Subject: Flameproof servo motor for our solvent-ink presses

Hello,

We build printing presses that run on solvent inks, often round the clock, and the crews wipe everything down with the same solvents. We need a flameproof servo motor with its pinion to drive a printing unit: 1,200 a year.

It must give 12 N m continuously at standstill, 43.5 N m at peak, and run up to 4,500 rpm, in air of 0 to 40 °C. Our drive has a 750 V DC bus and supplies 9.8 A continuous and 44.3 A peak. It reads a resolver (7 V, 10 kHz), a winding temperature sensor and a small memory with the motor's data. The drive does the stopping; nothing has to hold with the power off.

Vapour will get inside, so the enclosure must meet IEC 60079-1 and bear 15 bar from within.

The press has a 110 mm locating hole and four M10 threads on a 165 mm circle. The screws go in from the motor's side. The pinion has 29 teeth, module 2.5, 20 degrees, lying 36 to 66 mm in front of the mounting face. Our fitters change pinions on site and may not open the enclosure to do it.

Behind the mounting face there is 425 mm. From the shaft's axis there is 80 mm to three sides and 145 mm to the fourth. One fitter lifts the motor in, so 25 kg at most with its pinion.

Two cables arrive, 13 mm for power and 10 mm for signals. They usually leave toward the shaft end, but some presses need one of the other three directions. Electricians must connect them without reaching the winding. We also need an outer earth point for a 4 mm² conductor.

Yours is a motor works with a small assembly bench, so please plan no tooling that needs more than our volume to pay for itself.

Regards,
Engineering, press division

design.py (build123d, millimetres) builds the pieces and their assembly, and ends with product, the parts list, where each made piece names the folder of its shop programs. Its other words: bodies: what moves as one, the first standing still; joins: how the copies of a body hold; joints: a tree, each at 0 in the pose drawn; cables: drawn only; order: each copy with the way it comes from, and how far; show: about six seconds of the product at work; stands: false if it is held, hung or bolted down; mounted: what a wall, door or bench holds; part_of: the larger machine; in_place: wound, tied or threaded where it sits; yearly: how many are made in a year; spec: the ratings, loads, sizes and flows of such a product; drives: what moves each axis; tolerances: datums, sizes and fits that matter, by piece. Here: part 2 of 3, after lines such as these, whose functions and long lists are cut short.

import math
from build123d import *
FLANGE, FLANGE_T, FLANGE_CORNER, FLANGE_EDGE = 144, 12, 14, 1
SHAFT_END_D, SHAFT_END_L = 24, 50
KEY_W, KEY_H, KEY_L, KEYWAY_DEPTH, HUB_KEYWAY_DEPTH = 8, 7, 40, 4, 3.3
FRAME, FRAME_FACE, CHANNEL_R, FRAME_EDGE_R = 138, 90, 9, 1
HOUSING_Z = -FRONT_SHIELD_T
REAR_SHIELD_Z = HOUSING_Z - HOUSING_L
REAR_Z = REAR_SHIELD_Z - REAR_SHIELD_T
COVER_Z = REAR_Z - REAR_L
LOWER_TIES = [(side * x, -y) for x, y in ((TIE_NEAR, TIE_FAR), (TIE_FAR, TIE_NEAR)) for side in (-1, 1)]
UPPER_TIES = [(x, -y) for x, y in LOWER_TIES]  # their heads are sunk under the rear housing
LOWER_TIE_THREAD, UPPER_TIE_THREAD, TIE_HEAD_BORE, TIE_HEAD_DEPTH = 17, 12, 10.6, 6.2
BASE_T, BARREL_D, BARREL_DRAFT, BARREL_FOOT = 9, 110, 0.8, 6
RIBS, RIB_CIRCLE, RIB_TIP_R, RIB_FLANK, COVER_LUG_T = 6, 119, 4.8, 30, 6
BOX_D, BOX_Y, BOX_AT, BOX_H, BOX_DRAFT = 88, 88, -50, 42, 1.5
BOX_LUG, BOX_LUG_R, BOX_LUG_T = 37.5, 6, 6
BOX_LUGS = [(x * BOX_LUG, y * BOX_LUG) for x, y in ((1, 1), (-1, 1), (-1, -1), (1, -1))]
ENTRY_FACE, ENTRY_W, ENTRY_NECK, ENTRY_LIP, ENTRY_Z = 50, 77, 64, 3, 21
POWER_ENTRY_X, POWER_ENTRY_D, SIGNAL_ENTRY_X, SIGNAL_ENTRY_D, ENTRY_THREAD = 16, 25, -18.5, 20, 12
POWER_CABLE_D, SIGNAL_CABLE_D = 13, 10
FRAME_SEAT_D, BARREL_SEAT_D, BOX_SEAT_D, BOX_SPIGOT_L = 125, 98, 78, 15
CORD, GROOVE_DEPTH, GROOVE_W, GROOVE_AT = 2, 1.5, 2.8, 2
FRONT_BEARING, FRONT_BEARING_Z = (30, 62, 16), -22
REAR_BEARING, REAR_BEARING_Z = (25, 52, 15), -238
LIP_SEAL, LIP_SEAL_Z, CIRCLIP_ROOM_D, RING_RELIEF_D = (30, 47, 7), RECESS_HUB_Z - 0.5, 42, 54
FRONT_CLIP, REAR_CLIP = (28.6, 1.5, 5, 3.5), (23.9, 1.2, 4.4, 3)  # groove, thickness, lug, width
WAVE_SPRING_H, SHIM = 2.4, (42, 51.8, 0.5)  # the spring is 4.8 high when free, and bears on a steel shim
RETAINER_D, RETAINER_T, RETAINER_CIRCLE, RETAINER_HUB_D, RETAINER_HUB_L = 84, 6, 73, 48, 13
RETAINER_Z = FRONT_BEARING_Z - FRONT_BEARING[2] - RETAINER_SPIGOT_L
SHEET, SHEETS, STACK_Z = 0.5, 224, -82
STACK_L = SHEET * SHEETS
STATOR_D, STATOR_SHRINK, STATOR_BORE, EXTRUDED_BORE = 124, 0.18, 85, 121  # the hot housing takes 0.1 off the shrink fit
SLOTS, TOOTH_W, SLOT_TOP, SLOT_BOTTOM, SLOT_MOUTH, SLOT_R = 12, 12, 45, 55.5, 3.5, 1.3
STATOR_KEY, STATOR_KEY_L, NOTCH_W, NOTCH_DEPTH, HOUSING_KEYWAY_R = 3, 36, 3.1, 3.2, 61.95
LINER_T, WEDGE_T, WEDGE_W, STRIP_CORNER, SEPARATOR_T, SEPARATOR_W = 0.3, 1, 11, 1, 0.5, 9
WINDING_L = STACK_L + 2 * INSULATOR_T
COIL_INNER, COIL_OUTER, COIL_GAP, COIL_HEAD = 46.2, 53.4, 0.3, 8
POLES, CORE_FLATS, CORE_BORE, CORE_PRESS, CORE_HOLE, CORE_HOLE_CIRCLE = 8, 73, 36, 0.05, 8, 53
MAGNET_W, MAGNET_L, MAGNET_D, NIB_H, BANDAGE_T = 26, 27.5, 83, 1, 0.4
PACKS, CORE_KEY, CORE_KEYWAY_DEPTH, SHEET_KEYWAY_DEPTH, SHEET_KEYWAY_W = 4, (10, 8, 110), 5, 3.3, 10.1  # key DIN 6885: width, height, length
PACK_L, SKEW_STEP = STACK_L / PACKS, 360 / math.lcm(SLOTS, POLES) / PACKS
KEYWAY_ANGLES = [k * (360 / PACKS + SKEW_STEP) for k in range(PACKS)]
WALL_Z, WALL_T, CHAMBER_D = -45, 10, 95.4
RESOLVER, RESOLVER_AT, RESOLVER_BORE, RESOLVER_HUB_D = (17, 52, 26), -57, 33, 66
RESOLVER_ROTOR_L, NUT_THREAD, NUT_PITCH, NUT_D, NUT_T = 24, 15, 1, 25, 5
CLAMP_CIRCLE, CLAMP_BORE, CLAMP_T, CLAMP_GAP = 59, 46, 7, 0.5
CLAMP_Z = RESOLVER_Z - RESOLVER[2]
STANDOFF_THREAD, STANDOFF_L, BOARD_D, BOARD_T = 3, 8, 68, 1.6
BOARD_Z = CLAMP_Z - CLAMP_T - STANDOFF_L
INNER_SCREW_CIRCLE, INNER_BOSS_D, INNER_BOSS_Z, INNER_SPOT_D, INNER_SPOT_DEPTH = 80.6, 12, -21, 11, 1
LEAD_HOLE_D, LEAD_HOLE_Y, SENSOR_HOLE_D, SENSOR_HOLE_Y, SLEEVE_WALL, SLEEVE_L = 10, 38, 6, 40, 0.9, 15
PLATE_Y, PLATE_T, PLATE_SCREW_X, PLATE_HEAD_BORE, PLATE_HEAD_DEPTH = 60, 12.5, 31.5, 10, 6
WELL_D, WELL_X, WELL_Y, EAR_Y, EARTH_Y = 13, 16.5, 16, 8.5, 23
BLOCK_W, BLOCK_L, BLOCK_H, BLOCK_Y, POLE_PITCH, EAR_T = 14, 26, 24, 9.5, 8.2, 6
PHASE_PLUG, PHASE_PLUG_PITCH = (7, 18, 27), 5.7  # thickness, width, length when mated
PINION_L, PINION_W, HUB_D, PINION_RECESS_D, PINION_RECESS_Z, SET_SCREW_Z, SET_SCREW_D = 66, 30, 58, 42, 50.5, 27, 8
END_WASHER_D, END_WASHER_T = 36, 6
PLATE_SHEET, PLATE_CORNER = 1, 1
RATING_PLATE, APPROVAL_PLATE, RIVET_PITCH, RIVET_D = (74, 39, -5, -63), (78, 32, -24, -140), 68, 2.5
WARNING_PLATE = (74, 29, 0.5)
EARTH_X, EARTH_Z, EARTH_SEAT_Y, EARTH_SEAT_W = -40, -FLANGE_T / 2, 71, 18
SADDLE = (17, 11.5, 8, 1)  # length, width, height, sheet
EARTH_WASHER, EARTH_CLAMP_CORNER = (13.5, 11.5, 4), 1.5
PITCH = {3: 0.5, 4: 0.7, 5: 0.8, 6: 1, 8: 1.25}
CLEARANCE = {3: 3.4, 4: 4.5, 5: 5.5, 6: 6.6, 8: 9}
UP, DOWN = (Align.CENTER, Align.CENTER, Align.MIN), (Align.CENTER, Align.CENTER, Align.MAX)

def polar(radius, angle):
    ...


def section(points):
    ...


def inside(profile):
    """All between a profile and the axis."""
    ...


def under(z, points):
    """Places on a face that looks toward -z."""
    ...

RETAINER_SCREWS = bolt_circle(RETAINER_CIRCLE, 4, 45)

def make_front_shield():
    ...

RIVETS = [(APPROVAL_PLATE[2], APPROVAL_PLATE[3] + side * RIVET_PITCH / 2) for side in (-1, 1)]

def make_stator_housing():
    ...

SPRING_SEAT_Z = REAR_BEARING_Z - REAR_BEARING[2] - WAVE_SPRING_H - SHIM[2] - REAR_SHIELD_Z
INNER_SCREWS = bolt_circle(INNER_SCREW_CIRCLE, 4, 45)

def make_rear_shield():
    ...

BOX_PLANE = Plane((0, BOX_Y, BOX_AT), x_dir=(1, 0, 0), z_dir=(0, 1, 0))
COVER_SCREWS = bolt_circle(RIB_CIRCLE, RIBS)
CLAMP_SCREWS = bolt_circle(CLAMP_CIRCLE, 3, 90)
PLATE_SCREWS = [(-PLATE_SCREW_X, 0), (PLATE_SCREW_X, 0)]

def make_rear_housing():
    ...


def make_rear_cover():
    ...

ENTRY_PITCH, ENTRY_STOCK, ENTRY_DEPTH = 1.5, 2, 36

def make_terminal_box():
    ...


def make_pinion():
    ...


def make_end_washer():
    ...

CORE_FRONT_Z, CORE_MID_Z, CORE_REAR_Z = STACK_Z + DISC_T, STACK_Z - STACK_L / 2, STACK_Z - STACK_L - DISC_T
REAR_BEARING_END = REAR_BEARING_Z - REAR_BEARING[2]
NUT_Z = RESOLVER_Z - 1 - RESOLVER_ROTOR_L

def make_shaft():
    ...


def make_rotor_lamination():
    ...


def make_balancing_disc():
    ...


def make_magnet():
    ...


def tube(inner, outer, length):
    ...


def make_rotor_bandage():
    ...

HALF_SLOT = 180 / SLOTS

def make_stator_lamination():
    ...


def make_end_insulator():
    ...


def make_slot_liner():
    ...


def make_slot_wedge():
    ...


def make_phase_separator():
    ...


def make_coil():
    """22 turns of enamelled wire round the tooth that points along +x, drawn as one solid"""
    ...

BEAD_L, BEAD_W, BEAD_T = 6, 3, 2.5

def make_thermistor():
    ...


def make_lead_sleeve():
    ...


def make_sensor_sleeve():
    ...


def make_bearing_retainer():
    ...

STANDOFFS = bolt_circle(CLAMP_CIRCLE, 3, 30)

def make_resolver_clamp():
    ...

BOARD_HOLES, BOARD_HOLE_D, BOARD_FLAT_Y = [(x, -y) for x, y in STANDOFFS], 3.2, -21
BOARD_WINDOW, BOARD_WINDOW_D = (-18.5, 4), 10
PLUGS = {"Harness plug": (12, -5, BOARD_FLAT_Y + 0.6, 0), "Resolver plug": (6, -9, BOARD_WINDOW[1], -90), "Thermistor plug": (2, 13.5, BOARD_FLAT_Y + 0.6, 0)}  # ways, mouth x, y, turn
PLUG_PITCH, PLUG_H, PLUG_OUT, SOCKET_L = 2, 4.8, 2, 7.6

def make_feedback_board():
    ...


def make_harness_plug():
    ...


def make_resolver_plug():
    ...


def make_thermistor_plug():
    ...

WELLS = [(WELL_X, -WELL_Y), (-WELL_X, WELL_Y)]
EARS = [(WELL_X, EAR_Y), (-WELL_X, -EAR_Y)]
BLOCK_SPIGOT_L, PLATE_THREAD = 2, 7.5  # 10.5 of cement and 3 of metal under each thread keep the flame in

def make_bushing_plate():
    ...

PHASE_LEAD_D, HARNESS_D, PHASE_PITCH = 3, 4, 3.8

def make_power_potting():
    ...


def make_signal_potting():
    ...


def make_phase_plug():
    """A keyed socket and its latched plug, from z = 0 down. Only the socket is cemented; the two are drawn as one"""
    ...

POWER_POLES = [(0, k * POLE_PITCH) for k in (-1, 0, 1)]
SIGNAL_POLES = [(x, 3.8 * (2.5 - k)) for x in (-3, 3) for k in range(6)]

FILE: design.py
def terminal_block(entries, entry_d, screwed):
    """A feed-through block about the middle of its foot: wires go in from the top, its tails point into the well."""
    with BuildPart() as block:
        Box(BLOCK_W, BLOCK_L, BLOCK_H, align=UP)
        chamfer(block.edges().group_by(Axis.Z)[-1].filter_by(Axis.Y), 1)
        with BuildSketch():
            with Locations((0, BLOCK_Y + EAR_Y - 3)):
                SlotCenterToCenter(6, 9, rotation=90)
        extrude(amount=EAR_T)
        with Locations((0, BLOCK_Y - WELL_Y)):
            Cylinder(WELL_D / 2 - 0.1, BLOCK_SPIGOT_L, align=DOWN)
        with Locations((0, BLOCK_Y + EAR_Y)):
            Hole(CLEARANCE[4] / 2)
        with Locations([(x, y, BLOCK_H) for x, y in entries]):
            Cylinder(entry_d / 2, 8, align=DOWN, mode=Mode.SUBTRACT)
        if screwed:  # the screws face outward
            with Locations([Location((BLOCK_W / 2, y, BLOCK_H - 5), (0, 90, 0)) for _, y in entries]):
                Cylinder(entry_d / 2 + 0.3, 1, align=DOWN, mode=Mode.SUBTRACT)
        else:  # the springs are opened from the top
            with Locations([(x / 3, y, BLOCK_H) for x, y in entries]):
                Box(1, entry_d, 3, align=DOWN, mode=Mode.SUBTRACT)
    return block.part


def make_power_terminals():
    return terminal_block(POWER_POLES, 4.5, screwed=True)


def make_signal_terminals():
    return terminal_block(SIGNAL_POLES, 2.2, screwed=False)


# ---------------------------------------------------------------- plates and outer earth terminal

def flat_plate(length, width, thickness, holes=()):
    with BuildPart() as plate:
        with BuildSketch():
            RectangleRounded(length, width, PLATE_CORNER)
            if holes:
                with Locations(holes):
                    Circle(RIVET_HOLE / 2, mode=Mode.SUBTRACT)
        extrude(amount=thickness)
    return plate.part


RIVET_HOLE, PLATE_HOLES = 3, [(side * RIVET_PITCH / 2, 0) for side in (-1, 1)]


def make_rating_plate():
    return flat_plate(*RATING_PLATE[:2], PLATE_SHEET)


def make_approval_plate():
    return flat_plate(*APPROVAL_PLATE[:2], PLATE_SHEET, PLATE_HOLES)


def make_warning_plate():
    return flat_plate(*WARNING_PLATE)


def make_earth_saddle():
    length, width, height, t = SADDLE
    half = [(length / 2, 0, 2 * t), (length / 2, height), (length / 2 - t, height), (length / 2 - t, t, t)]
    with BuildPart() as saddle:
        extrude(section([*half, *[(-p[0], *p[1:]) for p in half[::-1]]]), amount=width / 2, both=True)
        Hole(CLEARANCE[5] / 2)
    return saddle.part


def make_earth_clamp():
    length, width, thickness = EARTH_WASHER
    with BuildPart() as clamp:
        with BuildSketch():
            RectangleRounded(length, width, EARTH_CLAMP_CORNER)
            Circle(CLEARANCE[5] / 2, mode=Mode.SUBTRACT)
        extrude(amount=thickness)
    return clamp.part


# ---------------------------------------------------------------- standard parts

def shank(size, length):
    tip = min(0.6, 0.12 * size)
    return [(size / 2, 0), (size / 2, tip - length), (size / 2 - tip, -length)]


def socket(across, z):
    with BuildSketch(Plane.XY.offset(z)) as hexagon:
        RegularPolygon(across / 2, 6, major_radius=False)
    return hexagon.sketch


def cap_screw(size, length):
    """ISO 4762"""
    head, key = {3: (5.5, 2.5), 4: (7, 3), 5: (8.5, 4), 6: (10, 5), 8: (13, 6)}[size]
    with BuildPart() as screw:
        revolve(inside([(0.45 * head, size), (head / 2, 0.9 * size), (head / 2, 0), *shank(size, length)]), Axis.Z)
        extrude(socket(key, size), amount=-0.55 * size, mode=Mode.SUBTRACT)
    return screw.part


# The tie screws are tightened to 12 and 5 N m only, since the hot housing stretches them further.
LOWER_TIE_SCREW, UPPER_TIE_SCREW, TIE_THREAD_L, INNER_SCREW, SHELL_SCREW = (8, 260), (6, 240), 40, (6, 50), (5, 16)
CLAMP_SCREW, BOARD_SCREW, BLOCK_SCREW, EARTH_LUG_SCREW = (3, 12), (3, 6), (4, 12), (4, 8)


def make_lower_tie_screw():
    return cap_screw(*LOWER_TIE_SCREW)


def make_upper_tie_screw():
    return cap_screw(*UPPER_TIE_SCREW)


def make_inner_screw():
    return cap_screw(*INNER_SCREW)


def make_shell_screw():
    return cap_screw(*SHELL_SCREW)


def make_clamp_screw():
    return cap_screw(*CLAMP_SCREW)


def make_board_screw():
    return cap_screw(*BOARD_SCREW)


def make_terminal_screw():
    return cap_screw(*BLOCK_SCREW)


def make_earth_lug_screw():
    return cap_screw(*EARTH_LUG_SCREW)


def make_end_screw():
    """ISO 10642 M8 x 20"""
    with BuildPart() as screw:
        revolve(inside([(8.96, 0), (4, -4.96), (4, -19.2), (3.2, -20)]), Axis.Z)
        extrude(socket(5, 0), amount=-3.5, mode=Mode.SUBTRACT)
    return screw.part


SET_SCREW_L = 12


def make_set_screw():
    """ISO 4026 M8"""
    with BuildPart() as screw:
        revolve(inside(shank(SET_SCREW_D, SET_SCREW_L)), Axis.Z)
        extrude(socket(4, 0), amount=-4.7, mode=Mode.SUBTRACT)
    return screw.part


def make_earth_screw():
    """ISO 1207 M5 x 16"""
    with BuildPart() as screw:
        revolve(inside([(4.25, 3.3, 0.8), (4.25, 0), *shank(5, 16)]), Axis.Z)
        with Locations((0, 0, 3.3)):
            Box(10, 1.2, 3, rotation=(0, 0, 45), mode=Mode.SUBTRACT)
    return screw.part


LOCK_WASHER_T, LUG_WASHER_T = 1.6, 1.2


def lock_washer(inner, outer, thickness):
    """DIN 7980, pressed flat; it is twice as high when free."""
    with BuildPart() as washer:
        add(tube(inner, outer, thickness))
        Box(6, 0.6, 4, align=(Align.MIN, Align.CENTER, Align.CENTER), mode=Mode.SUBTRACT)
    return washer.part


def make_lock_washer():
    return lock_washer(5.1, 8.8, LOCK_WASHER_T)


def make_lug_lock_washer():
    return lock_washer(4.1, 7, LUG_WASHER_T)


def make_spring_shim():
    return tube(*SHIM)


def round_ended_key(width, height, length):
    with BuildPart() as key:
        with BuildSketch():
            SlotOverall(length, width)
        extrude(amount=height)
        chamfer(key.edges().group_by(Axis.Z)[0] + key.edges().group_by(Axis.Z)[-1], 0.3)
    return key.part


def make_key():
    return round_ended_key(KEY_W, KEY_H, KEY_L)


def make_core_key():
    return round_ended_key(*CORE_KEY)


def make_stator_key():
    with BuildPart() as key:
        Box(STATOR_KEY_L, STATOR_KEY, STATOR_KEY, align=UP)
        chamfer(key.edges().filter_by(Axis.X), 0.2)
    return key.part


def make_plate_rivet():
    """ISO 8746, 2.5 x 6"""
    with BuildPart() as rivet:
        with BuildSketch(Plane.XZ):
            with BuildLine():
                TangentArc((0, 1.5), (2.2, 0), tangent=(1, 0))
                Polyline((2.2, 0), *shank(RIVET_D, 6), (0, -6), (0, 1.5))
            make_face()
        revolve(axis=Axis.Z)
    return rivet.part


def bearing_ring(sizes, inner):
    hole, outer, width = sizes
    parting = hole + 0.32 * (outer - hole)
    with BuildPart() as ring:
        add(tube(hole, parting, width) if inner else tube(parting + 0.1, outer, width))
        chamfer(ring.edges().filter_by(GeomType.CIRCLE).group_by(SortBy.RADIUS)[0 if inner else -1], 0.6)
        with Locations((0, 0, width / 2)):  # the row of balls as one ring
            Torus(parting / 2, width / 10 + (0 if inner else 0.05), mode=Mode.ADD if inner else Mode.SUBTRACT)
    return ring.part


def make_front_bearing_inner():
    return bearing_ring(FRONT_BEARING, True)


def make_front_bearing_outer():
    return bearing_ring(FRONT_BEARING, False)


def make_rear_bearing_inner():
    return bearing_ring(REAR_BEARING, True)


def make_rear_bearing_outer():
    return bearing_ring(REAR_BEARING, False)


def circlip(groove, thickness, lug, width):
    inner, gap, across = groove / 2, 4.2, 4.1
    with BuildPart() as ring:
        with BuildSketch():
            with Locations((0, 0.2 * width)):
                Circle(inner + 0.8 * width)
            with Locations((-across, -0.6 * inner), (across, -0.6 * inner)):
                Rectangle(4, inner + lug, align=(Align.CENTER, Align.MAX))
            Circle(inner + lug, mode=Mode.INTERSECT)
            Circle(inner, mode=Mode.SUBTRACT)
            Rectangle(gap, inner + 2 * lug, align=(Align.CENTER, Align.MAX), mode=Mode.SUBTRACT)
            with Locations([(side * across, -math.sqrt((inner + lug - 2) ** 2 - across**2)) for side in (-1, 1)]):
                Circle(1, mode=Mode.SUBTRACT)
        extrude(amount=thickness)
    return ring.part


def make_front_circlip():
    return circlip(*FRONT_CLIP)


def make_rear_circlip():
    return circlip(*REAR_CLIP)


def make_wave_spring():
    wave = (WAVE_SPRING_H - 0.6) / 2
    rims = [Edge.make_spline([(*polar(d / 2, a), wave + wave * math.cos(math.radians(3 * a))) for a in range(0, 360, 10)], periodic=True) for d in (43.5, 51.6)]
    with BuildPart() as spring:
        extrude(Face.make_surface_from_curves(*rims), amount=0.6, dir=(0, 0, 1))
    return spring.part


def make_shaft_seal():
    r, h, w = LIP_SEAL[0] / 2, (LIP_SEAL[1] - LIP_SEAL[0]) / 2, LIP_SEAL[2]
    ring = [(0.93, 0), (1, 0.1), (1, 0.9), (0.93, 1), (0.76, 1), (0.72, 0.95), (0.72, 0.28)]
    lip = [(0.3, 0.28), (0.25, 0.42), (0.3, 0.56), (0.3, 0.76), (0.36, 0.8), (0.36, 0.88), (0.3, 0.95), (0.23, 0.95), (0, 0.72), (0.205, 0.28), (0.22, 0)]
    with BuildPart() as seal:
        revolve(section([*[(r + a * h, b * w) for a, b in ring], *[(r + a * w, b * w) for a, b in lip]]), Axis.Z)
    return seal.part


def o_ring(seat_d):
    with BuildPart() as ring:
        Torus(seat_d / 2 - GROOVE_DEPTH + CORD / 2, CORD / 2)
    return ring.part


def make_frame_o_ring():
    return o_ring(FRAME_SEAT_D)


def make_barrel_o_ring():
    return o_ring(BARREL_SEAT_D)


def make_box_o_ring():
    return o_ring(BOX_SEAT_D)


def make_resolver_stator():
    """Two wound cores in one shell: the resolver's stator and that of its rotary transformer."""
    with BuildPart() as stator:
        add(tube(RESOLVER_BORE, RESOLVER[1] - 0.03, RESOLVER[2]))
        chamfer(stator.edges().filter_by(GeomType.CIRCLE).group_by(SortBy.RADIUS)[-1], 0.5)
        with Locations((0, 0, RESOLVER[2] / 2)):
            Cylinder(RESOLVER_BORE / 2 + 4, 3, mode=Mode.SUBTRACT)
    return stator.part


def make_resolver_rotor():
    r, sleeve, core, middle = RESOLVER[0] / 2, RESOLVER[0] / 2 + 4, RESOLVER_BORE / 2 - 0.4, RESOLVER_ROTOR_L / 2
    with BuildPart() as rotor:
        revolve(section([(r, 0), (sleeve, 0), (sleeve, 2), (core, 2), (core, middle - 1.5), (sleeve, middle - 1.5), (sleeve, middle + 1.5), (core, middle + 1.5),
                         (core, RESOLVER_ROTOR_L - 2), (sleeve, RESOLVER_ROTOR_L - 2), (sleeve, RESOLVER_ROTOR_L), (r, RESOLVER_ROTOR_L)]), Axis.Z)
        chamfer(rotor.edges().filter_by(GeomType.CIRCLE).group_by(SortBy.RADIUS)[0], 0.3)
    return rotor.part


def make_resolver_nut():
    """DIN 981 KM 2"""
    with BuildPart() as nut:
        add(tube(NUT_THREAD, NUT_D, NUT_T))
        with PolarLocations(NUT_D / 2, 4):
            Box(4, 4, 2 * NUT_T, mode=Mode.SUBTRACT)
    return nut.part


def make_standoff():
    size, across, stud, undercut = STANDOFF_THREAD, 5.5, 6, 1.5 * PITCH[STANDOFF_THREAD]
    with BuildPart() as standoff:
        Cylinder(0.59 * across, STANDOFF_L, align=UP)
        chamfer(standoff.edges().filter_by(GeomType.CIRCLE), 0.08 * across)
        with BuildSketch():
            RegularPolygon(across / 2, 6, major_radius=False, rotation=30)
        extrude(amount=STANDOFF_L, mode=Mode.INTERSECT)
        with Locations((0, 0, STANDOFF_L)):
            Cylinder(size / 2, stud, align=DOWN, mode=Mode.SUBTRACT)
        Cylinder(size / 2 - 0.65 * PITCH[size], undercut, align=DOWN)
        with Locations((0, 0, -undercut)):
            Cylinder(size / 2, stud - undercut, align=DOWN)
        chamfer(standoff.edges().group_by(Axis.Z)[0], 0.6 * PITCH[size])
    return standoff.part


LUG_T, LUG_REACH, LUG_TUBE = 1.6, 14, 4.2


def make_earth_lug():
    with BuildPart() as lug:
        with BuildSketch():
            Circle(4)
            Rectangle(LUG_REACH - 6, LUG_TUBE - 1, align=(Align.MIN, Align.CENTER))
            Circle(4.3 / 2, mode=Mode.SUBTRACT)
        extrude(amount=LUG_T)
        with BuildSketch(Plane.YZ.offset(LUG_REACH)):
            with Locations((0, LUG_TUBE / 2 + 0.1)):
                Circle(LUG_TUBE / 2)
                Circle(1.3, mode=Mode.SUBTRACT)
        extrude(amount=-7)
    return lug.part


POWER_GLAND, SIGNAL_GLAND = (POWER_ENTRY_D, 30, 30, POWER_CABLE_D), (SIGNAL_ENTRY_D, 24, 26, SIGNAL_CABLE_D)  # thread, spanner, height, cable
GLAND_THREAD_L = 10


def gland(thread, spanner, height, cable):
    """Body with its hexagon, threaded neck, and the pressure nut with a round skirt."""
    r, neck = thread / 2, spanner / 2 - 1.5
    with BuildPart() as body:
        revolve(inside([(r - 0.7, -GLAND_THREAD_L), (r, 0.7 - GLAND_THREAD_L), (r, 0), (neck, 0), (neck, height - 15), (spanner / 2 - 0.2, height - 14), (spanner / 2 - 0.2, height)]), Axis.Z)
        for z, tall in ((0, 5), (height - 8, 8)):
            with BuildPart(mode=Mode.ADD) as hexagon:
                extrude(socket(spanner, z), amount=tall)
                revolve(inside([(spanner / 2 + 0.2, z), (0.6 * spanner, z + 1.5), (0.6 * spanner, z + tall - 1.5), (spanner / 2 + 0.2, z + tall)]), Axis.Z, mode=Mode.INTERSECT)
        revolve(inside([(r - 3, -GLAND_THREAD_L), (r - 3, 8), (cable / 2 + 0.1, 10), (cable / 2 + 0.1, height - 3), (r - 2, height - 3), (r - 2, height)]), Axis.Z, mode=Mode.SUBTRACT)
    return body.part


def make_power_gland():
    return gland(*POWER_GLAND)


def make_signal_gland():
    return gland(*SIGNAL_GLAND)


# ---------------------------------------------------------------- assembly: the motor lies on its side, shaft toward +y, box toward -x

MOTOR = Plane((0, 0, FLANGE / 2), x_dir=(0, 0, -1), z_dir=(0, 1, 0)).location
ROTOR = MOTOR * Rot(0, 0, 90)
BOX = MOTOR * Pos(0, 0, REAR_Z) * BOX_PLANE.location
PLATE = BOX * Pos(0, 0, PLATE_Y - BOX_Y)
PLATE_TOP = PLATE * Pos(0, 0, PLATE_T)
BOARD = MOTOR * Location((0, 0, BOARD_Z), (180, 0, 0))
SOCKETS = {name: BOARD * Location((x, y, BOARD_T), (0, 0, turn)) for name, (_, x, y, turn) in PLUGS.items()}
EARTH = MOTOR * Location((EARTH_X, EARTH_SEAT_Y, EARTH_Z), (-90, 0, 0))
PLATE_SIDE = MOTOR * Plane((FRAME / 2, 0, 0), x_dir=(0, 0, -1), z_dir=(1, 0, 0)).location
BLOCKS = [PLATE_TOP * Rot(0, 0, turn) * Pos(WELL_X, -BLOCK_Y) for turn in (0, 180)]
LUGS = [PLATE_TOP * Rot(0, 0, turn) * Pos(0, EARTH_Y) * Rot(0, 0, -75) for turn in (0, 180)]
SHEET_Z = [STACK_Z - SHEET * (k + 1) for k in range(SHEETS)]
PACK_SHEETS = SHEETS // PACKS
PACK_FRONTS = [ROTOR * Location((0, 0, STACK_Z - PACK_L * k), (0, 0, -angle)) for k, angle in enumerate(KEYWAY_ANGLES)]
HEAD_Z = CORE_MID_Z - WINDING_L / 2 - COIL_HEAD
SLEEVE_Z, SENSOR_SLEEVE_Z = REAR_Z - 4.5, REAR_Z + WALL_Z - (WALL_T + SLEEVE_L) / 2
TOOTH_ANGLES = [360 * k / SLOTS for k in range(SLOTS)]
SEPARATOR_SEAT = Plane((SLOT_BOTTOM - LINER_T - SEPARATOR_W / 2, -SEPARATOR_T / 2, 0), x_dir=(0, 0, 1), z_dir=(0, 1, 0)).location
O_RING_AT = GROOVE_AT + GROOVE_W / 2
THERMISTOR_ANGLES, COIL_MID = (150, 180, 210), (COIL_INNER + COIL_OUTER) / 2


def at(z):
    return MOTOR * Pos(0, 0, z)


def from_rear(z, points):
    return [MOTOR * place for place in under(z, points)]


def entry(x):
    return BOX * Location((x, -ENTRY_FACE, ENTRY_Z), (90, 0, 0)) * Rot(0, 0, 30)


if __name__ == "__main__":
    stator_sheet, rotor_sheet, magnet, disc = make_stator_lamination(), make_rotor_lamination(), make_magnet(), make_balancing_disc()
    liner, wedge, separator, coil, insulator = make_slot_liner(), make_slot_wedge(), make_phase_separator(), make_coil(), make_end_insulator()
    thermistor, lug_washer = make_thermistor(), make_lug_lock_washer()
    lower_tie, upper_tie, inner_screw, shell_screw = make_lower_tie_screw(), make_upper_tie_screw(), make_inner_screw(), make_shell_screw()
    clamp_screw, board_screw, standoff, rivet = make_clamp_screw(), make_board_screw(), make_standoff(), make_plate_rivet()
    terminal_screw, lug, lug_screw, frame_ring, barrel_ring = make_terminal_screw(), make_earth_lug(), make_earth_lug_screw(), make_frame_o_ring(), make_barrel_o_ring()
    assembly = Compound(children=[
        MOTOR * make_front_shield(),  # Front shield-1
        at(HOUSING_Z) * make_stator_housing(),  # Stator housing-1
        at(REAR_SHIELD_Z) * make_rear_shield(),  # Rear shield-1
        at(REAR_Z) * make_rear_housing(),  # Rear housing-1
        at(COVER_Z) * make_rear_cover(),  # Rear cover-1
        BOX * make_terminal_box(),  # Terminal box-1
        *[at(z) * stator_sheet for z in SHEET_Z],  # Stator lamination
        at(STACK_Z) * insulator,  # End insulator-1
        at(STACK_Z - STACK_L) * Rot(180, 0, 0) * insulator,  # End insulator-2
        *[at(CORE_MID_Z - WINDING_L / 2) * Rot(0, 0, a + HALF_SLOT) * liner for a in TOOTH_ANGLES],  # Slot liner
        *[at(CORE_MID_Z) * Rot(0, 0, a + HALF_SLOT) * Location((SLOT_TOP, 0, 0), (0, 90, 0)) * wedge for a in TOOTH_ANGLES],  # Slot wedge
        *[at(CORE_MID_Z) * Rot(0, 0, a) * coil for a in TOOTH_ANGLES],  # Stator coil
        *[at(CORE_MID_Z) * Rot(0, 0, a + HALF_SLOT) * SEPARATOR_SEAT * separator for a in TOOTH_ANGLES],  # Phase separator
        *[at(HEAD_Z) * Rot(0, 0, a) * Location((COIL_MID, 0, 0), (180, 0, 0)) * thermistor for a in THERMISTOR_ANGLES],  # Thermistor
        MOTOR * Location((STATOR_D / 2 - NOTCH_DEPTH, 0, STACK_Z), (0, 90, 0)) * make_stator_key(),  # Stator key-1
        at(SLEEVE_Z) * Pos(0, LEAD_HOLE_Y) * make_lead_sleeve(),  # Lead sleeve-1
        at(SENSOR_SLEEVE_Z) * Pos(0, SENSOR_HOLE_Y) * make_sensor_sleeve(),  # Sensor sleeve-1
        ROTOR * make_shaft(),  # Shaft-1
        ROTOR * Location((CORE_BORE / 2 - CORE_KEYWAY_DEPTH, 0, CORE_MID_Z), (0, 90, 0)) * make_core_key(),  # Core key-1
        *[at(z) * disc for z in (STACK_Z, CORE_REAR_Z)],  # Balancing disc
        *[pack * Pos(0, 0, -SHEET * (k + 1)) * rotor_sheet for pack in PACK_FRONTS for k in range(PACK_SHEETS)],  # Rotor lamination
        *[pack * Location((0, 0, -(PACK_L + MAGNET_L) / 2), (0, 0, 360 * k / POLES)) * magnet for pack in PACK_FRONTS for k in range(POLES)],  # Rotor magnet
        at(STACK_Z - STACK_L) * make_rotor_bandage(),  # Rotor bandage-1
        at(FRONT_BEARING_Z - FRONT_BEARING[2]) * make_front_bearing_inner(),  # Front bearing inner-1
        at(FRONT_BEARING_Z - FRONT_BEARING[2]) * make_front_bearing_outer(),  # Front bearing outer-1
        at(REAR_BEARING_END) * make_rear_bearing_inner(),  # Rear bearing inner-1
        at(REAR_BEARING_END) * make_rear_bearing_outer(),  # Rear bearing outer-1
        at(FRONT_BEARING_Z) * make_front_circlip(),  # Front circlip-1
        at(REAR_BEARING_END - REAR_CLIP[1]) * make_rear_circlip(),  # Rear circlip-1
        at(REAR_BEARING_END - WAVE_SPRING_H) * make_wave_spring(),  # Wave spring-1
        at(REAR_SHIELD_Z + SPRING_SEAT_Z) * make_spring_shim(),  # Spring shim-1
        at(RETAINER_Z) * make_bearing_retainer(),  # Bearing retainer-1
        at(LIP_SEAL_Z) * Rot(180, 0, 0) * make_shaft_seal(),  # Shaft seal-1
        *[at(z) * frame_ring for z in (HOUSING_Z - O_RING_AT, REAR_SHIELD_Z + O_RING_AT)],  # Frame O-ring
        *[at(z) * barrel_ring for z in (REAR_Z - O_RING_AT, COVER_Z + O_RING_AT)],  # Barrel O-ring
        BOX * Pos(0, 0, -O_RING_AT) * make_box_o_ring(),  # Box O-ring-1
        *[place * shell_screw for place in from_rear(RETAINER_Z - RETAINER_T, RETAINER_SCREWS)],  # Retainer screw, thread lock
        *[place * upper_tie for place in from_rear(REAR_Z + TIE_HEAD_DEPTH, UPPER_TIES)],  # Upper tie screw
        *[place * lower_tie for place in from_rear(REAR_Z - BASE_T, LOWER_TIES)],  # Lower tie screw
        *[place * inner_screw for place in from_rear(REAR_Z + WALL_Z - WALL_T + INNER_SPOT_DEPTH, INNER_SCREWS)],  # Inner screw, thread lock
        *[place * shell_screw for place in from_rear(COVER_Z - COVER_LUG_T, COVER_SCREWS)],  # Cover screw, thread lock
        at(CLAMP_Z) * make_resolver_stator(),  # Resolver stator-1
        at(NUT_Z) * make_resolver_rotor(),  # Resolver rotor-1
        at(NUT_Z - NUT_T) * make_resolver_nut(),  # Resolver nut, thread lock-1
        at(CLAMP_Z) * make_resolver_clamp(),  # Resolver clamp-1
        *[place * clamp_screw for place in from_rear(CLAMP_Z - CLAMP_T, CLAMP_SCREWS)],  # Clamp screw, thread lock
        *[place * standoff for place in from_rear(CLAMP_Z - CLAMP_T, STANDOFFS)],  # Standoff, thread lock
        BOARD * make_feedback_board(),  # Feedback board-1
        *[BOARD * Pos(x, y, BOARD_T) * board_screw for x, y in BOARD_HOLES],  # Board screw, thread lock
        SOCKETS["Harness plug"] * make_harness_plug(),  # Harness plug-1
        SOCKETS["Resolver plug"] * make_resolver_plug(),  # Resolver plug-1
        SOCKETS["Thermistor plug"] * make_thermistor_plug(),  # Thermistor plug-1
        PLATE * make_bushing_plate(),  # Bushing plate-1
        PLATE * Pos(*WELLS[0]) * make_power_potting(),  # Power potting-1
        PLATE * Pos(*WELLS[1]) * make_signal_potting(),  # Signal potting-1
        PLATE * Pos(*WELLS[0]) * make_phase_plug(),  # Phase plug-1
        BLOCKS[0] * make_power_terminals(),  # Power terminals-1
        BLOCKS[1] * make_signal_terminals(),  # Signal terminals-1
        *[PLATE_TOP * Pos(x, y, EAR_T) * terminal_screw for x, y in EARS],  # Terminal screw, thread lock
        *[place * lug for place in LUGS],  # Earth lug
        *[place * Pos(0, 0, LUG_T) * lug_washer for place in LUGS],  # Lug lock washer
        *[place * Pos(0, 0, LUG_T + LUG_WASHER_T) * lug_screw for place in LUGS],  # Earth lug screw
        *[PLATE_TOP * Pos(x, y, -PLATE_HEAD_DEPTH) * shell_screw for x, y in PLATE_SCREWS],  # Plate screw, thread lock
        *[BOX * Pos(x, y, BOX_LUG_T) * shell_screw for x, y in BOX_LUGS],  # Box screw, thread lock
        entry(POWER_ENTRY_X) * make_power_gland(),  # Power gland-1
        entry(SIGNAL_ENTRY_X) * make_signal_gland(),  # Signal gland-1
        BOX * Location((0, -3, BOX_H), (0, 0, 90)) * make_warning_plate(),  # Warning plate-1
        PLATE_SIDE * Pos(-RATING_PLATE[3], RATING_PLATE[2]) * make_rating_plate(),  # Rating plate-1
        PLATE_SIDE * Pos(-APPROVAL_PLATE[3], APPROVAL_PLATE[2]) * make_approval_plate(),  # Approval plate-1
        *[PLATE_SIDE * Pos(-z, y, PLATE_SHEET) * rivet for y, z in RIVETS],  # Plate rivet
        EARTH * make_earth_saddle(),  # Earth saddle-1
        EARTH * Pos(0, 0, SADDLE[3]) * make_earth_clamp(),  # Earth clamp-1
        EARTH * Pos(0, 0, SADDLE[3] + EARTH_WASHER[2]) * make_lock_washer(),  # Lock washer-1
        EARTH * Pos(0, 0, SADDLE[3] + EARTH_WASHER[2] + LOCK_WASHER_T) * make_earth_screw(),  # Earth screw-1
        ROTOR * Location((SHAFT_END_D / 2 - KEYWAY_DEPTH, 0, SHAFT_END_L / 2), (0, 90, 0)) * make_key(),  # Key-1
        ROTOR * make_pinion(),  # Pinion-1
        ROTOR * Location((SHAFT_END_D / 2 - KEYWAY_DEPTH + KEY_H + SET_SCREW_L, 0, SET_SCREW_Z), (0, 90, 0)) * make_set_screw(),  # Set screw, thread lock-1
        at(PINION_RECESS_Z) * make_end_washer(),  # End washer-1
        at(PINION_RECESS_Z + END_WASHER_T - 0.04) * make_end_screw(),  # End screw, thread lock-1
    ])


# ---------------------------------------------------------------- product

FRONT, REAR, BOXWARD, PLATEWARD = [0, 1, 0], [0, -1, 0], [-1, 0, 0], [0, 0, -1]


def copies(name, count):
    return [f"{name}-{k + 1}" for k in range(count)]


def put(names, way, travel):
    return {"put": [names] if isinstance(names, str) else names, "from": way, "travel": travel}


def spot(frame, *point):
    return [round(v, 2) for v in (frame * Pos(*point)).position]


def heading(frame, *way):
    return [round(v, 3) for v in ((frame * Pos(*way)).position - frame.position).normalized()]


def cable(diameter, finish, *stations):
    """Stations are (frame, point, direction)."""
    return {"d": diameter, "finish": finish, "through": [["frame", spot(frame, *point), heading(frame, *way)] for frame, point, way in stations]}


def thread(size, pitch, start, end, male=False):
    return {"male": male, "d": size, "pitch": pitch, "from": [0, 0, start], "to": [0, 0, end]}


def made(folder, material, finish, **more):
    return {"folder": folder, "material": material, "finish": finish, **more}


def bought(name, material, finish, grams, **more):
    return {"bought": name, "material": material, "finish": finish, "grams": grams, **more}


def iso4762(sizes, finish="blackened steel"):
    return {"bought": "ISO4762 M%dx%d" % sizes, "finish": finish}


def tie_screw(size, length, grams):
    return bought(f"extra long socket cap screw M{size} x {length}, class 12.9, threaded for {TIE_THREAD_L}", "alloy steel", "blackened steel", grams,
                  threads=[thread(size, PITCH[size], TIE_THREAD_L - length, -length, True)])


# Supply and signals. The drive stands in a cabinet and is left out; it holds the fuses, limits the current, and stops the motor by a ramp and safe torque off.
#   Power: U, V, W from the drive's 750 V DC bus, 9.8 A lasting, 44.3 A peak: power cable 4 x 2.5 mm2 > power terminals > potted
#     tails > phase plug > three strings of four coils > star point. Earth: green-yellow core > earth lug; second conductor > outer earth clamp.
#   Resolver: R1 R2, 7 V 10 kHz 70 mA from the drive, and S1 S3, S2 S4 back: signal cable > signal terminals > harness > board > resolver lead.
#   Memory: 8 V 20 mA, 0 V, SCL and SDA from the drive: signal cable > signal terminals > harness > feedback board.
#   Thermistor: 2.5 V 1 mA from the drive's monitor: signal cable > signal terminals > harness > board > three beads in series, one on each phase.
#   There is no brake and no fan. The harness and the sensors' leads have several cores each, and are drawn as one
FORE, AFT, DROP = (0, 0, 1), (0, 0, -1), (0, 0, -1)
STRIPPED_Y, CORE_Z = -ENTRY_FACE + 17, BOX_Y + ENTRY_Z - PLATE_Y - PLATE_T
PHASE_FINISHES, PHASE_R, LINK_D, LINK_RISE = ("brown plastic", "black plastic", "grey plastic"), (47.3, 49.8, 52.3), 2, 9
FIRST_TOOTH, COIL_END = 2, 3  # the strings start on teeth 2, 3 and 4; a coil's ends lie 3 degrees to each side
PHASE_LOOPS = [  # points and directions between the plug and the lead sleeve
    [((12, 15, -283), (-0.7, 0, 0.7)), ((3, 29, -274), (0, 1, 0))],
    [((10, 23, -293), (-0.9, -0.4, 0.1)), ((-4, 26, -287), (-0.5, 0.7, 0.5))],
    [((10, 19, -290), (-0.7, -0.2, 0.6)), ((-4, 26, -281), (-0.3, 0.8, 0.5))]]

def coil_end(tooth, side, way, rise=0, radius=None):
    return at(HEAD_Z - rise) * Rot(0, 0, 360 * tooth / SLOTS + side * COIL_END), (radius or PHASE_R[(tooth - FIRST_TOOTH) % 3], 0, 0), way


def coil_link(tooth):
    """From one coil's finish to the start of the next coil of its phase."""
    radius = PHASE_R[(tooth - FIRST_TOOTH) % 3]
    arc = [coil_end(tooth + step, 0, (0, 1, 0), LINK_RISE, radius) for step in (0.5, 1.5, 2.5)]
    return cable(LINK_D, "copper", coil_end(tooth, 1, AFT), *arc, coil_end(tooth + 3, -1, FORE))


def star_link(tooth):
    return cable(LINK_D, "copper", coil_end(tooth, 1, AFT), coil_end(tooth + 0.5, 1, (0, 1, 0), 1.5 * LINK_RISE, COIL_MID), coil_end(tooth + 1, 1, FORE))


def through_sleeve(place, way):
    """Four leads lie side by side in the rear shield's sleeve."""
    x, y = polar(2.3, 90 * place)
    return [(MOTOR, (x, LEAD_HOLE_Y + y, z), way) for z in (SLEEVE_Z - 1, SLEEVE_Z + SLEEVE_L + 1)[::way[2]]]


def potted_tail(k):
    well = WELL_X, (k - 1) * PHASE_PITCH - WELL_Y
    return cable(PHASE_LEAD_D, PHASE_FINISHES[k], (PLATE_TOP, (*well, -BLOCK_SPIGOT_L), DROP), (PLATE, (*well, 0), DROP))


def phase_lead(k):
    """From the plug to the winding, in a loop that lets the bushing plate lift out of the neck and is too short to reach the shaft."""
    y = (k - 1) * PHASE_PLUG_PITCH - WELL_Y
    return cable(PHASE_LEAD_D, PHASE_FINISHES[k], (PLATE, (WELL_X, y, -PHASE_PLUG[2]), DROP), *[(MOTOR, *station) for station in PHASE_LOOPS[k]],
                 *through_sleeve(k, FORE), coil_end(FIRST_TOOTH + k, -1, FORE))


def bead(angle, way):
    return at(HEAD_Z - BEAD_T) * Rot(0, 0, angle), (COIL_MID - BEAD_L / 3, 0, 0), way


def bead_link(start, end):
    return cable(1.5, "blue plastic", bead(start, (-1, 0, -1)), (at(HEAD_Z - 5) * Rot(0, 0, (start + end) / 2), (SLOT_TOP - 2, 0, 0), (0, 1, 0)), bead(end, (1, 0, 1)))


def plug_mouth(name):
    return SOCKETS[name], (0, -PLUG_OUT, PLUG_H / 2), (0, 1, 0)


def core(diameter, finish, entry_x, offset, *stations):
    return cable(diameter, finish, (PLATE_TOP, (entry_x + offset[0], STRIPPED_Y, CORE_Z + offset[1]), (0, 1, 0)), *stations)


def lug_mouth(place):
    return place, (LUG_REACH, 0, LUG_TUBE / 2 + 0.1), (-1, 0, 0)


def field_cable(diameter, finish, x, gland_height, *path):
    return cable(diameter, finish, (BOX, (x, STRIPPED_Y, ENTRY_Z), (0, -1, 0)), (BOX, (x, -ENTRY_FACE - gland_height, ENTRY_Z), (0, -1, 0)), *[(MOTOR, *p) for p in path])


CABLES = [
    field_cable(POWER_CABLE_D, "#553521 rubber", POWER_ENTRY_X, POWER_GLAND[2], ((0, 101, -196), (-0.72, -0.3, 0.62)), ((-55, 78, -162), (-0.8, -0.3, 0.5))),
    field_cable(SIGNAL_CABLE_D, "#6e4826 rubber", SIGNAL_ENTRY_X, SIGNAL_GLAND[2], ((-35, 98, -201), (-0.6, -0.42, 0.68)), ((-65, 82, -176), (-0.72, -0.34, 0.6))),
    *[core(PHASE_LEAD_D, finish, POWER_ENTRY_X, offset, (BLOCKS[0], (*pole, BLOCK_H), DROP))
      for finish, offset, pole in zip(PHASE_FINISHES, ((0, -2.5), (2.5, 0), (0, 2.5)), POWER_POLES)],
    core(PHASE_LEAD_D, "#9ab82c plastic", POWER_ENTRY_X, (-2.5, 0), (PLATE_TOP, (5.5, -6, 20), (-0.1, 0.2, -1)), lug_mouth(LUGS[0])),
    *[core(1.4, "white plastic", SIGNAL_ENTRY_X, (-pole[0] / 3, 1.5 * (k % 6 - 2.5)), (BLOCKS[1], (*pole, BLOCK_H), DROP)) for k, pole in enumerate(SIGNAL_POLES)],
    core(2, "tin", SIGNAL_ENTRY_X, (3.5, 0), (PLATE_TOP, (-5.5, 2, 18), (0, 0, -1)), lug_mouth(LUGS[1])),  # the outer screen
    *[way(k) for way in (potted_tail, phase_lead) for k in range(3)],
    *[bead_link(*pair) for pair in zip(THERMISTOR_ANGLES, THERMISTOR_ANGLES[1:])],
    *[coil_link(FIRST_TOOTH + k) for k in range(SLOTS - 3)],
    *[star_link(FIRST_TOOTH + SLOTS - k) for k in (3, 2)],
    cable(HARNESS_D, "grey plastic", (PLATE_TOP, (*WELLS[1], -BLOCK_SPIGOT_L), DROP), (PLATE, (*WELLS[1], -6), DROP), (MOTOR, (-13, 39, -340), (0.3, -0.1, -1)), plug_mouth("Harness plug")),
    cable(2.5, "white plastic", (MOTOR, (BOARD_WINDOW[0] - 1.5, -BOARD_WINDOW[1], CLAMP_Z), AFT), (MOTOR, (BOARD_WINDOW[0] - 1.5, -BOARD_WINDOW[1], BOARD_Z + 5), AFT), plug_mouth("Resolver plug")),
    cable(2, "blue plastic", bead(THERMISTOR_ANGLES[0], AFT), (MOTOR, (-22, 32, -232), (1, 0.2, -0.5)), *through_sleeve(3, AFT),
          *[(MOTOR, (0, SENSOR_HOLE_Y, z), AFT) for z in (SENSOR_SLEEVE_Z + SLEEVE_L, SENSOR_SLEEVE_Z)],
          (MOTOR, (PLUGS["Thermistor plug"][1], 34, CLAMP_Z - 5), AFT), plug_mouth("Thermistor plug")),
]

RESOLVER_NAME = "frameless brushless resolver, size 21, one pole pair, 7 V 10 kHz"
FRONT_BEARING_NAME = "deep groove ball bearing 6206-2RS, 30 x 62 x 16"
MAGNETS, THERMISTORS = copies("Rotor magnet", POLES * PACKS), copies("Thermistor", len(THERMISTOR_ANGLES))
STATOR_SHEETS, ROTOR_SHEETS = copies("Stator lamination", SHEETS), copies("Rotor lamination", SHEETS)
LINERS, WEDGES, SEPARATORS, COILS = (copies(name, SLOTS) for name in ("Slot liner", "Slot wedge", "Phase separator", "Stator coil"))
PEAK_TORQUE, TOP_RPM = 43.5, 4500
K5, K6 = [0, 0.011], [0, 0.015]  # ISO 286 k5 and k6 begin 0.002 over the nominal size


def rotor_pack(k):
    """The sheets are stacked, and the magnets bonded on, before the pack goes on the shaft."""
    first, *sheets = ROTOR_SHEETS[k * PACK_SHEETS:(k + 1) * PACK_SHEETS]
    return {"group": f"pack {k + 1}", "steps": [{"put": [first]}, *[put(name, REAR, 10) for name in sheets], put(MAGNETS[k * POLES:(k + 1) * POLES], REAR, 35)]}


def fit(diameter, z, size, **more):
    return {"at": [0, diameter / 2, z], "size": size, **more}


product = {
    "name": "Flameproof AC servo motor with resolver and spur pinion",
    "yearly": 1200,
    "pieces": {  # the A356 castings are hardened to T6 at the foundry, which is no step of their process
        "Front shield": made("front_shield", "aluminium A356", "black paint"),
        "Stator housing": made("stator_housing", "aluminium 6063-T6", "black paint"),
        "Rear shield": made("rear_shield", "aluminium A356", "black paint"),
        "Rear housing": made("rear_housing", "aluminium A356", "black paint"),
        "Rear cover": made("rear_cover", "aluminium A356", "black paint"),
        "Terminal box": made("terminal_box", "aluminium A356", "black paint"),
        "Stator lamination": made("stator_lamination", "electrical steel M400-50A", "grey steel"),
        "End insulator": made("end_insulator", "PBT-GF30 V0", "cream plastic"),
        "Slot liner": made("slot_liner", "PET", "cream plastic"),
        "Slot wedge": made("slot_wedge", "PET", "cream plastic"),
        "Phase separator": made("phase_separator", "PET", "cream plastic"),
        "Shaft": made("shaft", "steel C45", "bright steel"),
        "Rotor lamination": made("rotor_lamination", "electrical steel M400-50A", "grey steel"),
        "Balancing disc": made("balancing_disc", "free-cutting steel 11SMnPb30", "zinc steel"),
        "Bearing retainer": made("bearing_retainer", "aluminium 6061-T6", "aluminium"),
        "Resolver clamp": made("resolver_clamp", "aluminium 6061-T6", "aluminium"),
        "Feedback board": made("feedback_board", "FR4", "green plastic"),
        "Bushing plate": made("bushing_plate", "aluminium 6061-T6", "aluminium"),
        "Rating plate": made("rating_plate", "aluminium 5052-H32", "dark grey paint"),
        "Approval plate": made("approval_plate", "aluminium 5052-H32", "aluminium"),
        "Warning plate": made("warning_plate", "aluminium 5052-H32", "dark grey paint"),
        "Earth saddle": made("earth_saddle", "stainless steel 304", "stainless steel"),
        "Earth clamp": made("earth_clamp", "stainless steel 304", "stainless steel"),
        "Pinion": made("pinion", "case-hardening steel 16MnCr5", "blackened steel"),
        "End washer": made("end_washer", "free-cutting steel 11SMnPb30", "blackened steel"),
        "Stator coil": bought("enamelled copper winding wire 1.25 mm, grade 2, class 180, 22 turns", "copper", "copper", 68),
        "Thermistor": bought("PTC winding thermistor 130 C, DIN 44081", "plastic", "blue plastic", 0.1),
        "Lead sleeve": bought("varnished glass sleeving 8 mm, class 155", "glass fibre", "cream plastic", 0.5),
        "Sensor sleeve": bought("varnished glass sleeving 4 mm, class 155", "glass fibre", "cream plastic", 0.3),
        "Rotor magnet": bought("neodymium magnet segment N38SH, 26 x 27.5 x 5", "neodymium", "nickel", 23.1),
        "Rotor bandage": bought("glass banding tape with epoxy, 0.2 mm, two layers", "glass fibre", "#c8b878 plastic", 21),
        "Front bearing inner": bought(FRONT_BEARING_NAME, "bearing steel", "bright steel", 60),
        "Front bearing outer": bought(FRONT_BEARING_NAME, "bearing steel", "bright steel", 140),
        "Rear bearing inner": {"bought": "BEARING 6205"},
        "Rear bearing outer": {"bought": "BEARING 6205"},
        "Front circlip": bought("shaft circlip DIN 471 30 x 1.5, groove 28.6 x 1.6", "spring steel", "blackened spring steel", 3.2, flexible=True),
        "Rear circlip": bought("shaft circlip DIN 471 25 x 1.2, groove 23.9 x 1.3", "spring steel", "blackened spring steel", 1.8, flexible=True),
        "Wave spring": bought("wave spring washer for bearing 6205, 51.6 x 43.5 x 0.6, 100 N", "spring steel", "bright steel", 2.85, flexible=True),
        "Spring shim": bought("shim ring DIN 988 42 x 52 x 0.5", "steel", "bright steel", 2.8),
        "Shaft seal": bought("rotary shaft seal 30 x 47 x 7, type A, FKM", "rubber FKM", "brown rubber", 16),
        "Frame O-ring": {"bought": "ORING 122x2", "material": "rubber FKM"},
        "Barrel O-ring": {"bought": "ORING 95x2", "material": "rubber FKM"},
        "Box O-ring": {"bought": "ORING 75x2", "material": "rubber FKM"},
        "Resolver stator": bought(RESOLVER_NAME, "steel", "grey steel", 200),
        "Resolver rotor": bought(RESOLVER_NAME, "steel", "copper", 80),
        "Resolver nut, thread lock": bought("slotted lock nut DIN 981 KM 2, M15 x 1", "steel", "blackened steel", 10, threads=[thread(NUT_THREAD, NUT_PITCH, 0, NUT_T)]),
        "Standoff, thread lock": bought("male-female hexagon standoff M3 x 8 + 6, 5.5 across flats, brass", "brass", "brass", 1.8,
                                        threads=[thread(3, 0.5, -0.75, -6, True), thread(3, 0.5, STANDOFF_L, STANDOFF_L - 6)]),
        "Harness plug": bought("2 mm pitch connector for 105 C, 12 ways, keyed plug in its board socket, 2 A", "PA6", "white plastic", 1.4),
        "Resolver plug": bought("2 mm pitch connector for 105 C, 6 ways, keyed plug in its board socket, 2 A", "PA6", "white plastic", 0.7),
        "Thermistor plug": bought("2 mm pitch connector for 105 C, 2 ways, keyed plug in its board socket, 2 A", "PA6", "white plastic", 0.3),
        "Phase plug": bought("3-way connector with crimp contacts, keyed and latched plug in its socket, 600 V, 26 A lasting, 50 A for a second", "PA6", "black plastic", 7),
        "Power terminals": bought("feed-through terminal block for potting, 3 poles, 6 mm2, 800 V, 57 A", "PA6", "grey plastic", 28),
        "Signal terminals": bought("feed-through spring terminal block for potting, 12 poles, 1.5 mm2, 160 V, 8 A", "PA6", "green plastic", 18),
        "Power potting": bought("epoxy sealing cement for flameproof bushings", "epoxy resin", "#7a4a1e plastic", 2),
        "Signal potting": bought("epoxy sealing cement for flameproof bushings", "epoxy resin", "#7a4a1e plastic", 2),
        "Earth lug": bought("bare ring terminal 2.5 mm2, M4", "copper, tinned", "tin", 1.2),
        "Power gland": bought("flameproof brass cable gland M25 x 1.5 with entry seal, cable 11 to 14 mm", "brass", "#7d775c nickel", 110,
                              threads=[thread(POWER_ENTRY_D, ENTRY_PITCH, 0, -GLAND_THREAD_L, True)]),
        "Signal gland": bought("flameproof brass cable gland M20 x 1.5 with entry seal, cable 9 to 12 mm", "brass", "#7d775c nickel", 60,
                               threads=[thread(SIGNAL_ENTRY_D, ENTRY_PITCH, 0, -GLAND_THREAD_L, True)]),
        "Key": bought("parallel key DIN6885 A 8 x 7 x 40, steel C45", "steel C45", "bright steel", 16.8),
        "Core key": bought("parallel key DIN6885 A 10 x 8 x 110, steel C45", "steel C45", "bright steel", 67.5),
        "Stator key": bought("square-ended parallel key DIN6885 B 3 x 3 x 36, steel C45", "steel C45", "bright steel", 2.5),
        "Plate rivet": bought("grooved pin 2.5 x 6, round head, steel, ISO 8746", "mild steel", "zinc steel", 0.34),
        "Lock washer": bought("spring lock washer M5, DIN 7980, square section, 5.1 x 8.8 x 1.6", "spring steel", "zinc steel", 0.5),
        "Lug lock washer": bought("spring lock washer M4, DIN 7980, square section, 4.1 x 7 x 1.2", "spring steel", "zinc steel", 0.2),
        "Earth screw": bought("slotted cheese head screw ISO 1207 M5 x 16", "steel", "zinc steel", 3.5, threads=[thread(5, 0.8, 0, -16, True)]),
        "Lower tie screw": tie_screw(*LOWER_TIE_SCREW, 110),
        "Upper tie screw": tie_screw(*UPPER_TIE_SCREW, 56),
        "Inner screw, thread lock": iso4762(INNER_SCREW),
        "Retainer screw, thread lock": iso4762(SHELL_SCREW),
        "Cover screw, thread lock": iso4762(SHELL_SCREW),
        "Plate screw, thread lock": iso4762(SHELL_SCREW),
        "Box screw, thread lock": iso4762(SHELL_SCREW),
        "Clamp screw, thread lock": iso4762(CLAMP_SCREW),
        "Board screw, thread lock": iso4762(BOARD_SCREW, "zinc steel"),
        "Terminal screw, thread lock": iso4762(BLOCK_SCREW, "zinc steel"),
        "Earth lug screw": iso4762(EARTH_LUG_SCREW, "zinc steel"),
        "End screw, thread lock": {"bought": "ISO10642 M8x20", "finish": "blackened steel"},
        "Set screw, thread lock": {"bought": "ISO4026 M8x12", "finish": "blackened steel"},
    },
    "bodies": {
        "frame": ["Front shield-1"],
        "rotor": ["Shaft-1", "Core key-1", *copies("Balancing disc", 2), *ROTOR_SHEETS, *MAGNETS, "Rotor bandage-1", "Front bearing inner-1", "Rear bearing inner-1", "Front circlip-1",
                  "Rear circlip-1", "Resolver rotor-1", "Resolver nut, thread lock-1", "Key-1", "Pinion-1", "Set screw, thread lock-1", "End washer-1", "End screw, thread lock-1"],
    },
    "joins": [
        *[[sheet, "Stator housing-1", "press"] for sheet in STATOR_SHEETS],  # shrunk in as one stack, with the housing at 150 C
        *[[sheet, "Shaft-1", "press"] for sheet in ROTOR_SHEETS + copies("Balancing disc", 2)],
        *[[name, ROTOR_SHEETS[k // POLES * PACK_SHEETS + PACK_SHEETS // 2], "glue"] for k, name in enumerate(MAGNETS)],  # each to its whole pack
        ["Rotor bandage-1", MAGNETS[0], "glue"],  # to all the magnets
        ["End insulator-1", STATOR_SHEETS[0], "glue"], ["End insulator-2", STATOR_SHEETS[-1], "glue"],  # the impregnating resin bonds the whole wound stator
        *[[name, "End insulator-1", "glue"] for name in COILS],
        *[[name, coil_name, "glue"] for strips in (LINERS, SEPARATORS) for name, coil_name in zip(strips, COILS)],
        *[[name, "End insulator-1", "glue"] for name in WEDGES],
        *[[name, COILS[TOOTH_ANGLES.index(angle)], "glue"] for name, angle in zip(THERMISTORS, THERMISTOR_ANGLES)],
        ["Stator key-1", "Stator housing-1", "glue"],  # slid in wet along the keyway once the housing is cold; it bonds to the sheets too
        ["Lead sleeve-1", "Rear shield-1", "glue"], ["Sensor sleeve-1", "Rear housing-1", "glue"],
        ["Front bearing inner-1", "Shaft-1", "press"], ["Rear bearing inner-1", "Shaft-1", "press"],  # the k5 seats are drawn at their nominal size
        ["Shaft seal-1", "Front shield-1", "press"],
        *[[name + "-1", "Feedback board-1", "solder"] for name in PLUGS],
        ["Power potting-1", "Bushing plate-1", "glue"], ["Signal potting-1", "Bushing plate-1", "glue"], ["Phase plug-1", "Power potting-1", "glue"],
        ["Rating plate-1", "Stator housing-1", "glue"], ["Warning plate-1", "Terminal box-1", "glue"],
        *[[name, "Stator housing-1", "press"] for name in copies("Plate rivet", 2)],
    ],
    "joints": [{"name": "shaft", "type": "hinge", "on": "frame", "moves": "rotor", "at": spot(MOTOR, 0, 0, 0), "axis": FRONT}],
    # All twelve coils drive all the magnets; one of each is named
    "drives": [{"joint": "shaft", "by": ["Stator coil-1", "Rotor magnet-1"], "rated": 12, "peak": PEAK_TORQUE, "speed": TOP_RPM * 6, "brake": False}],
    "cables": CABLES,
    "order": [
        {"group": "stator", "steps": [
            {"put": [STATOR_SHEETS[0]]},
            *[put(name, REAR, 10) for name in STATOR_SHEETS[1:]],
            put("End insulator-1", FRONT, 20), put("End insulator-2", REAR, 20),
            put(LINERS, REAR, 140),
            {"put": COILS, "in_place": "wound"},
            put(SEPARATORS, REAR, 140), put(WEDGES, REAR, 140), put(THERMISTORS, REAR, 15)]},
        *[rotor_pack(k) for k in range(PACKS)],
        {"group": "rotor", "steps": [
            {"put": ["Shaft-1"]},
            put("Balancing disc-1", REAR, 285), put("Core key-1", BOXWARD, 15),
            *[put(f"@pack {k + 1}", REAR, 275 - k * PACK_L) for k in range(PACKS)],
            put("Balancing disc-2", REAR, 160),
            {"put": ["Rotor bandage-1"], "in_place": "wound"},
            put(["Rear bearing inner-1", "Rear bearing outer-1"], REAR, 120), put("Rear circlip-1", REAR, 105)]},
        {"group": "drive end", "steps": [
            {"put": ["Front shield-1"]},
            put(["Front bearing inner-1", "Front bearing outer-1"], REAR, 35), put("Bearing retainer-1", REAR, 20),
            put(copies("Retainer screw, thread lock", 4), REAR, 25), put("Frame O-ring-1", REAR, 45),
            put("@rotor", REAR, 125), put("Front circlip-1", FRONT, 80), put("Shaft seal-1", FRONT, 70)]},
        {"group": "rear shield", "steps": [
            {"put": ["Rear shield-1"]}, put("Lead sleeve-1", REAR, 35), put("Spring shim-1", FRONT, 30), put("Wave spring-1", FRONT, 30),
            put("Frame O-ring-2", FRONT, 25), put("Barrel O-ring-1", REAR, 25)]},
        {"group": "board", "steps": [{"put": ["Feedback board-1"]}, put([name + "-1" for name in PLUGS], REAR, 15)]},
        {"group": "cover", "steps": [{"put": ["Rear cover-1"]}, put("Barrel O-ring-2", FRONT, 25)]},
        {"group": "bushing", "steps": [
            {"put": ["Bushing plate-1"]}, put(["Power terminals-1", "Signal terminals-1"], BOXWARD, 15), put(copies("Terminal screw, thread lock", 2), BOXWARD, 35),
            {"put": ["Power potting-1", "Signal potting-1"], "in_place": "poured"}, put("Phase plug-1", [1, 0, 0], 10),
            put(copies("Earth lug", 2), BOXWARD, 30), put(copies("Lug lock washer", 2), BOXWARD, 30), put(copies("Earth lug screw", 2), BOXWARD, 35)]},
        {"group": "box", "steps": [
            {"put": ["Terminal box-1"]}, put("Box O-ring-1", [1, 0, 0], 20), put(["Power gland-1", "Signal gland-1"], FRONT, 20), put("Warning plate-1", BOXWARD, 10)]},
        {"put": ["Stator housing-1"]},
        put("@stator", REAR, 200), put("Stator key-1", FRONT, 85), put("@drive end", FRONT, 340), put("@rear shield", REAR, 130), put(copies("Upper tie screw", 4), REAR, 345),
        put("Rear housing-1", REAR, 100), put("Sensor sleeve-1", REAR, 75),
        put(copies("Lower tie screw", 4), REAR, 370), put(copies("Inner screw, thread lock", 4), REAR, 115),
        put(["Resolver stator-1", "Resolver rotor-1"], REAR, 65), put("Resolver nut, thread lock-1", REAR, 40),
        put("Resolver clamp-1", REAR, 40), put(copies("Clamp screw, thread lock", 3), REAR, 45), put(copies("Standoff, thread lock", 3), REAR, 40),
        put("@board", REAR, 25), put(copies("Board screw, thread lock", 3), REAR, 25),
        put("@bushing", BOXWARD, 60), put(copies("Plate screw, thread lock", 2), BOXWARD, 50),  # its harness is plugged into the board from the open rear
        put("@cover", REAR, 30), put(copies("Cover screw, thread lock", RIBS), REAR, 25),
        put("@box", BOXWARD, 40), put(copies("Box screw, thread lock", 4), BOXWARD, 60),
        put(["Rating plate-1", "Approval plate-1"], PLATEWARD, 10), put(copies("Plate rivet", 2), PLATEWARD, 12),
        *[put(name, BOXWARD, 25) for name in ("Earth saddle-1", "Earth clamp-1", "Lock washer-1", "Earth screw-1")],
        put("Key-1", BOXWARD, 15), put("Pinion-1", FRONT, 60), put("End washer-1", FRONT, 25),
        put("End screw, thread lock-1", FRONT, 40), put("Set screw, thread lock-1", BOXWARD, 30),
    ],
    "show": [{"move": {"shaft": 90}, "seconds": 0.8}, {"move": {"shaft": -90}, "seconds": 1}, {"move": {"shaft": 0}, "seconds": 0.7},
             {"move": {"shaft": 720}, "seconds": 3.5, "steady": True}],
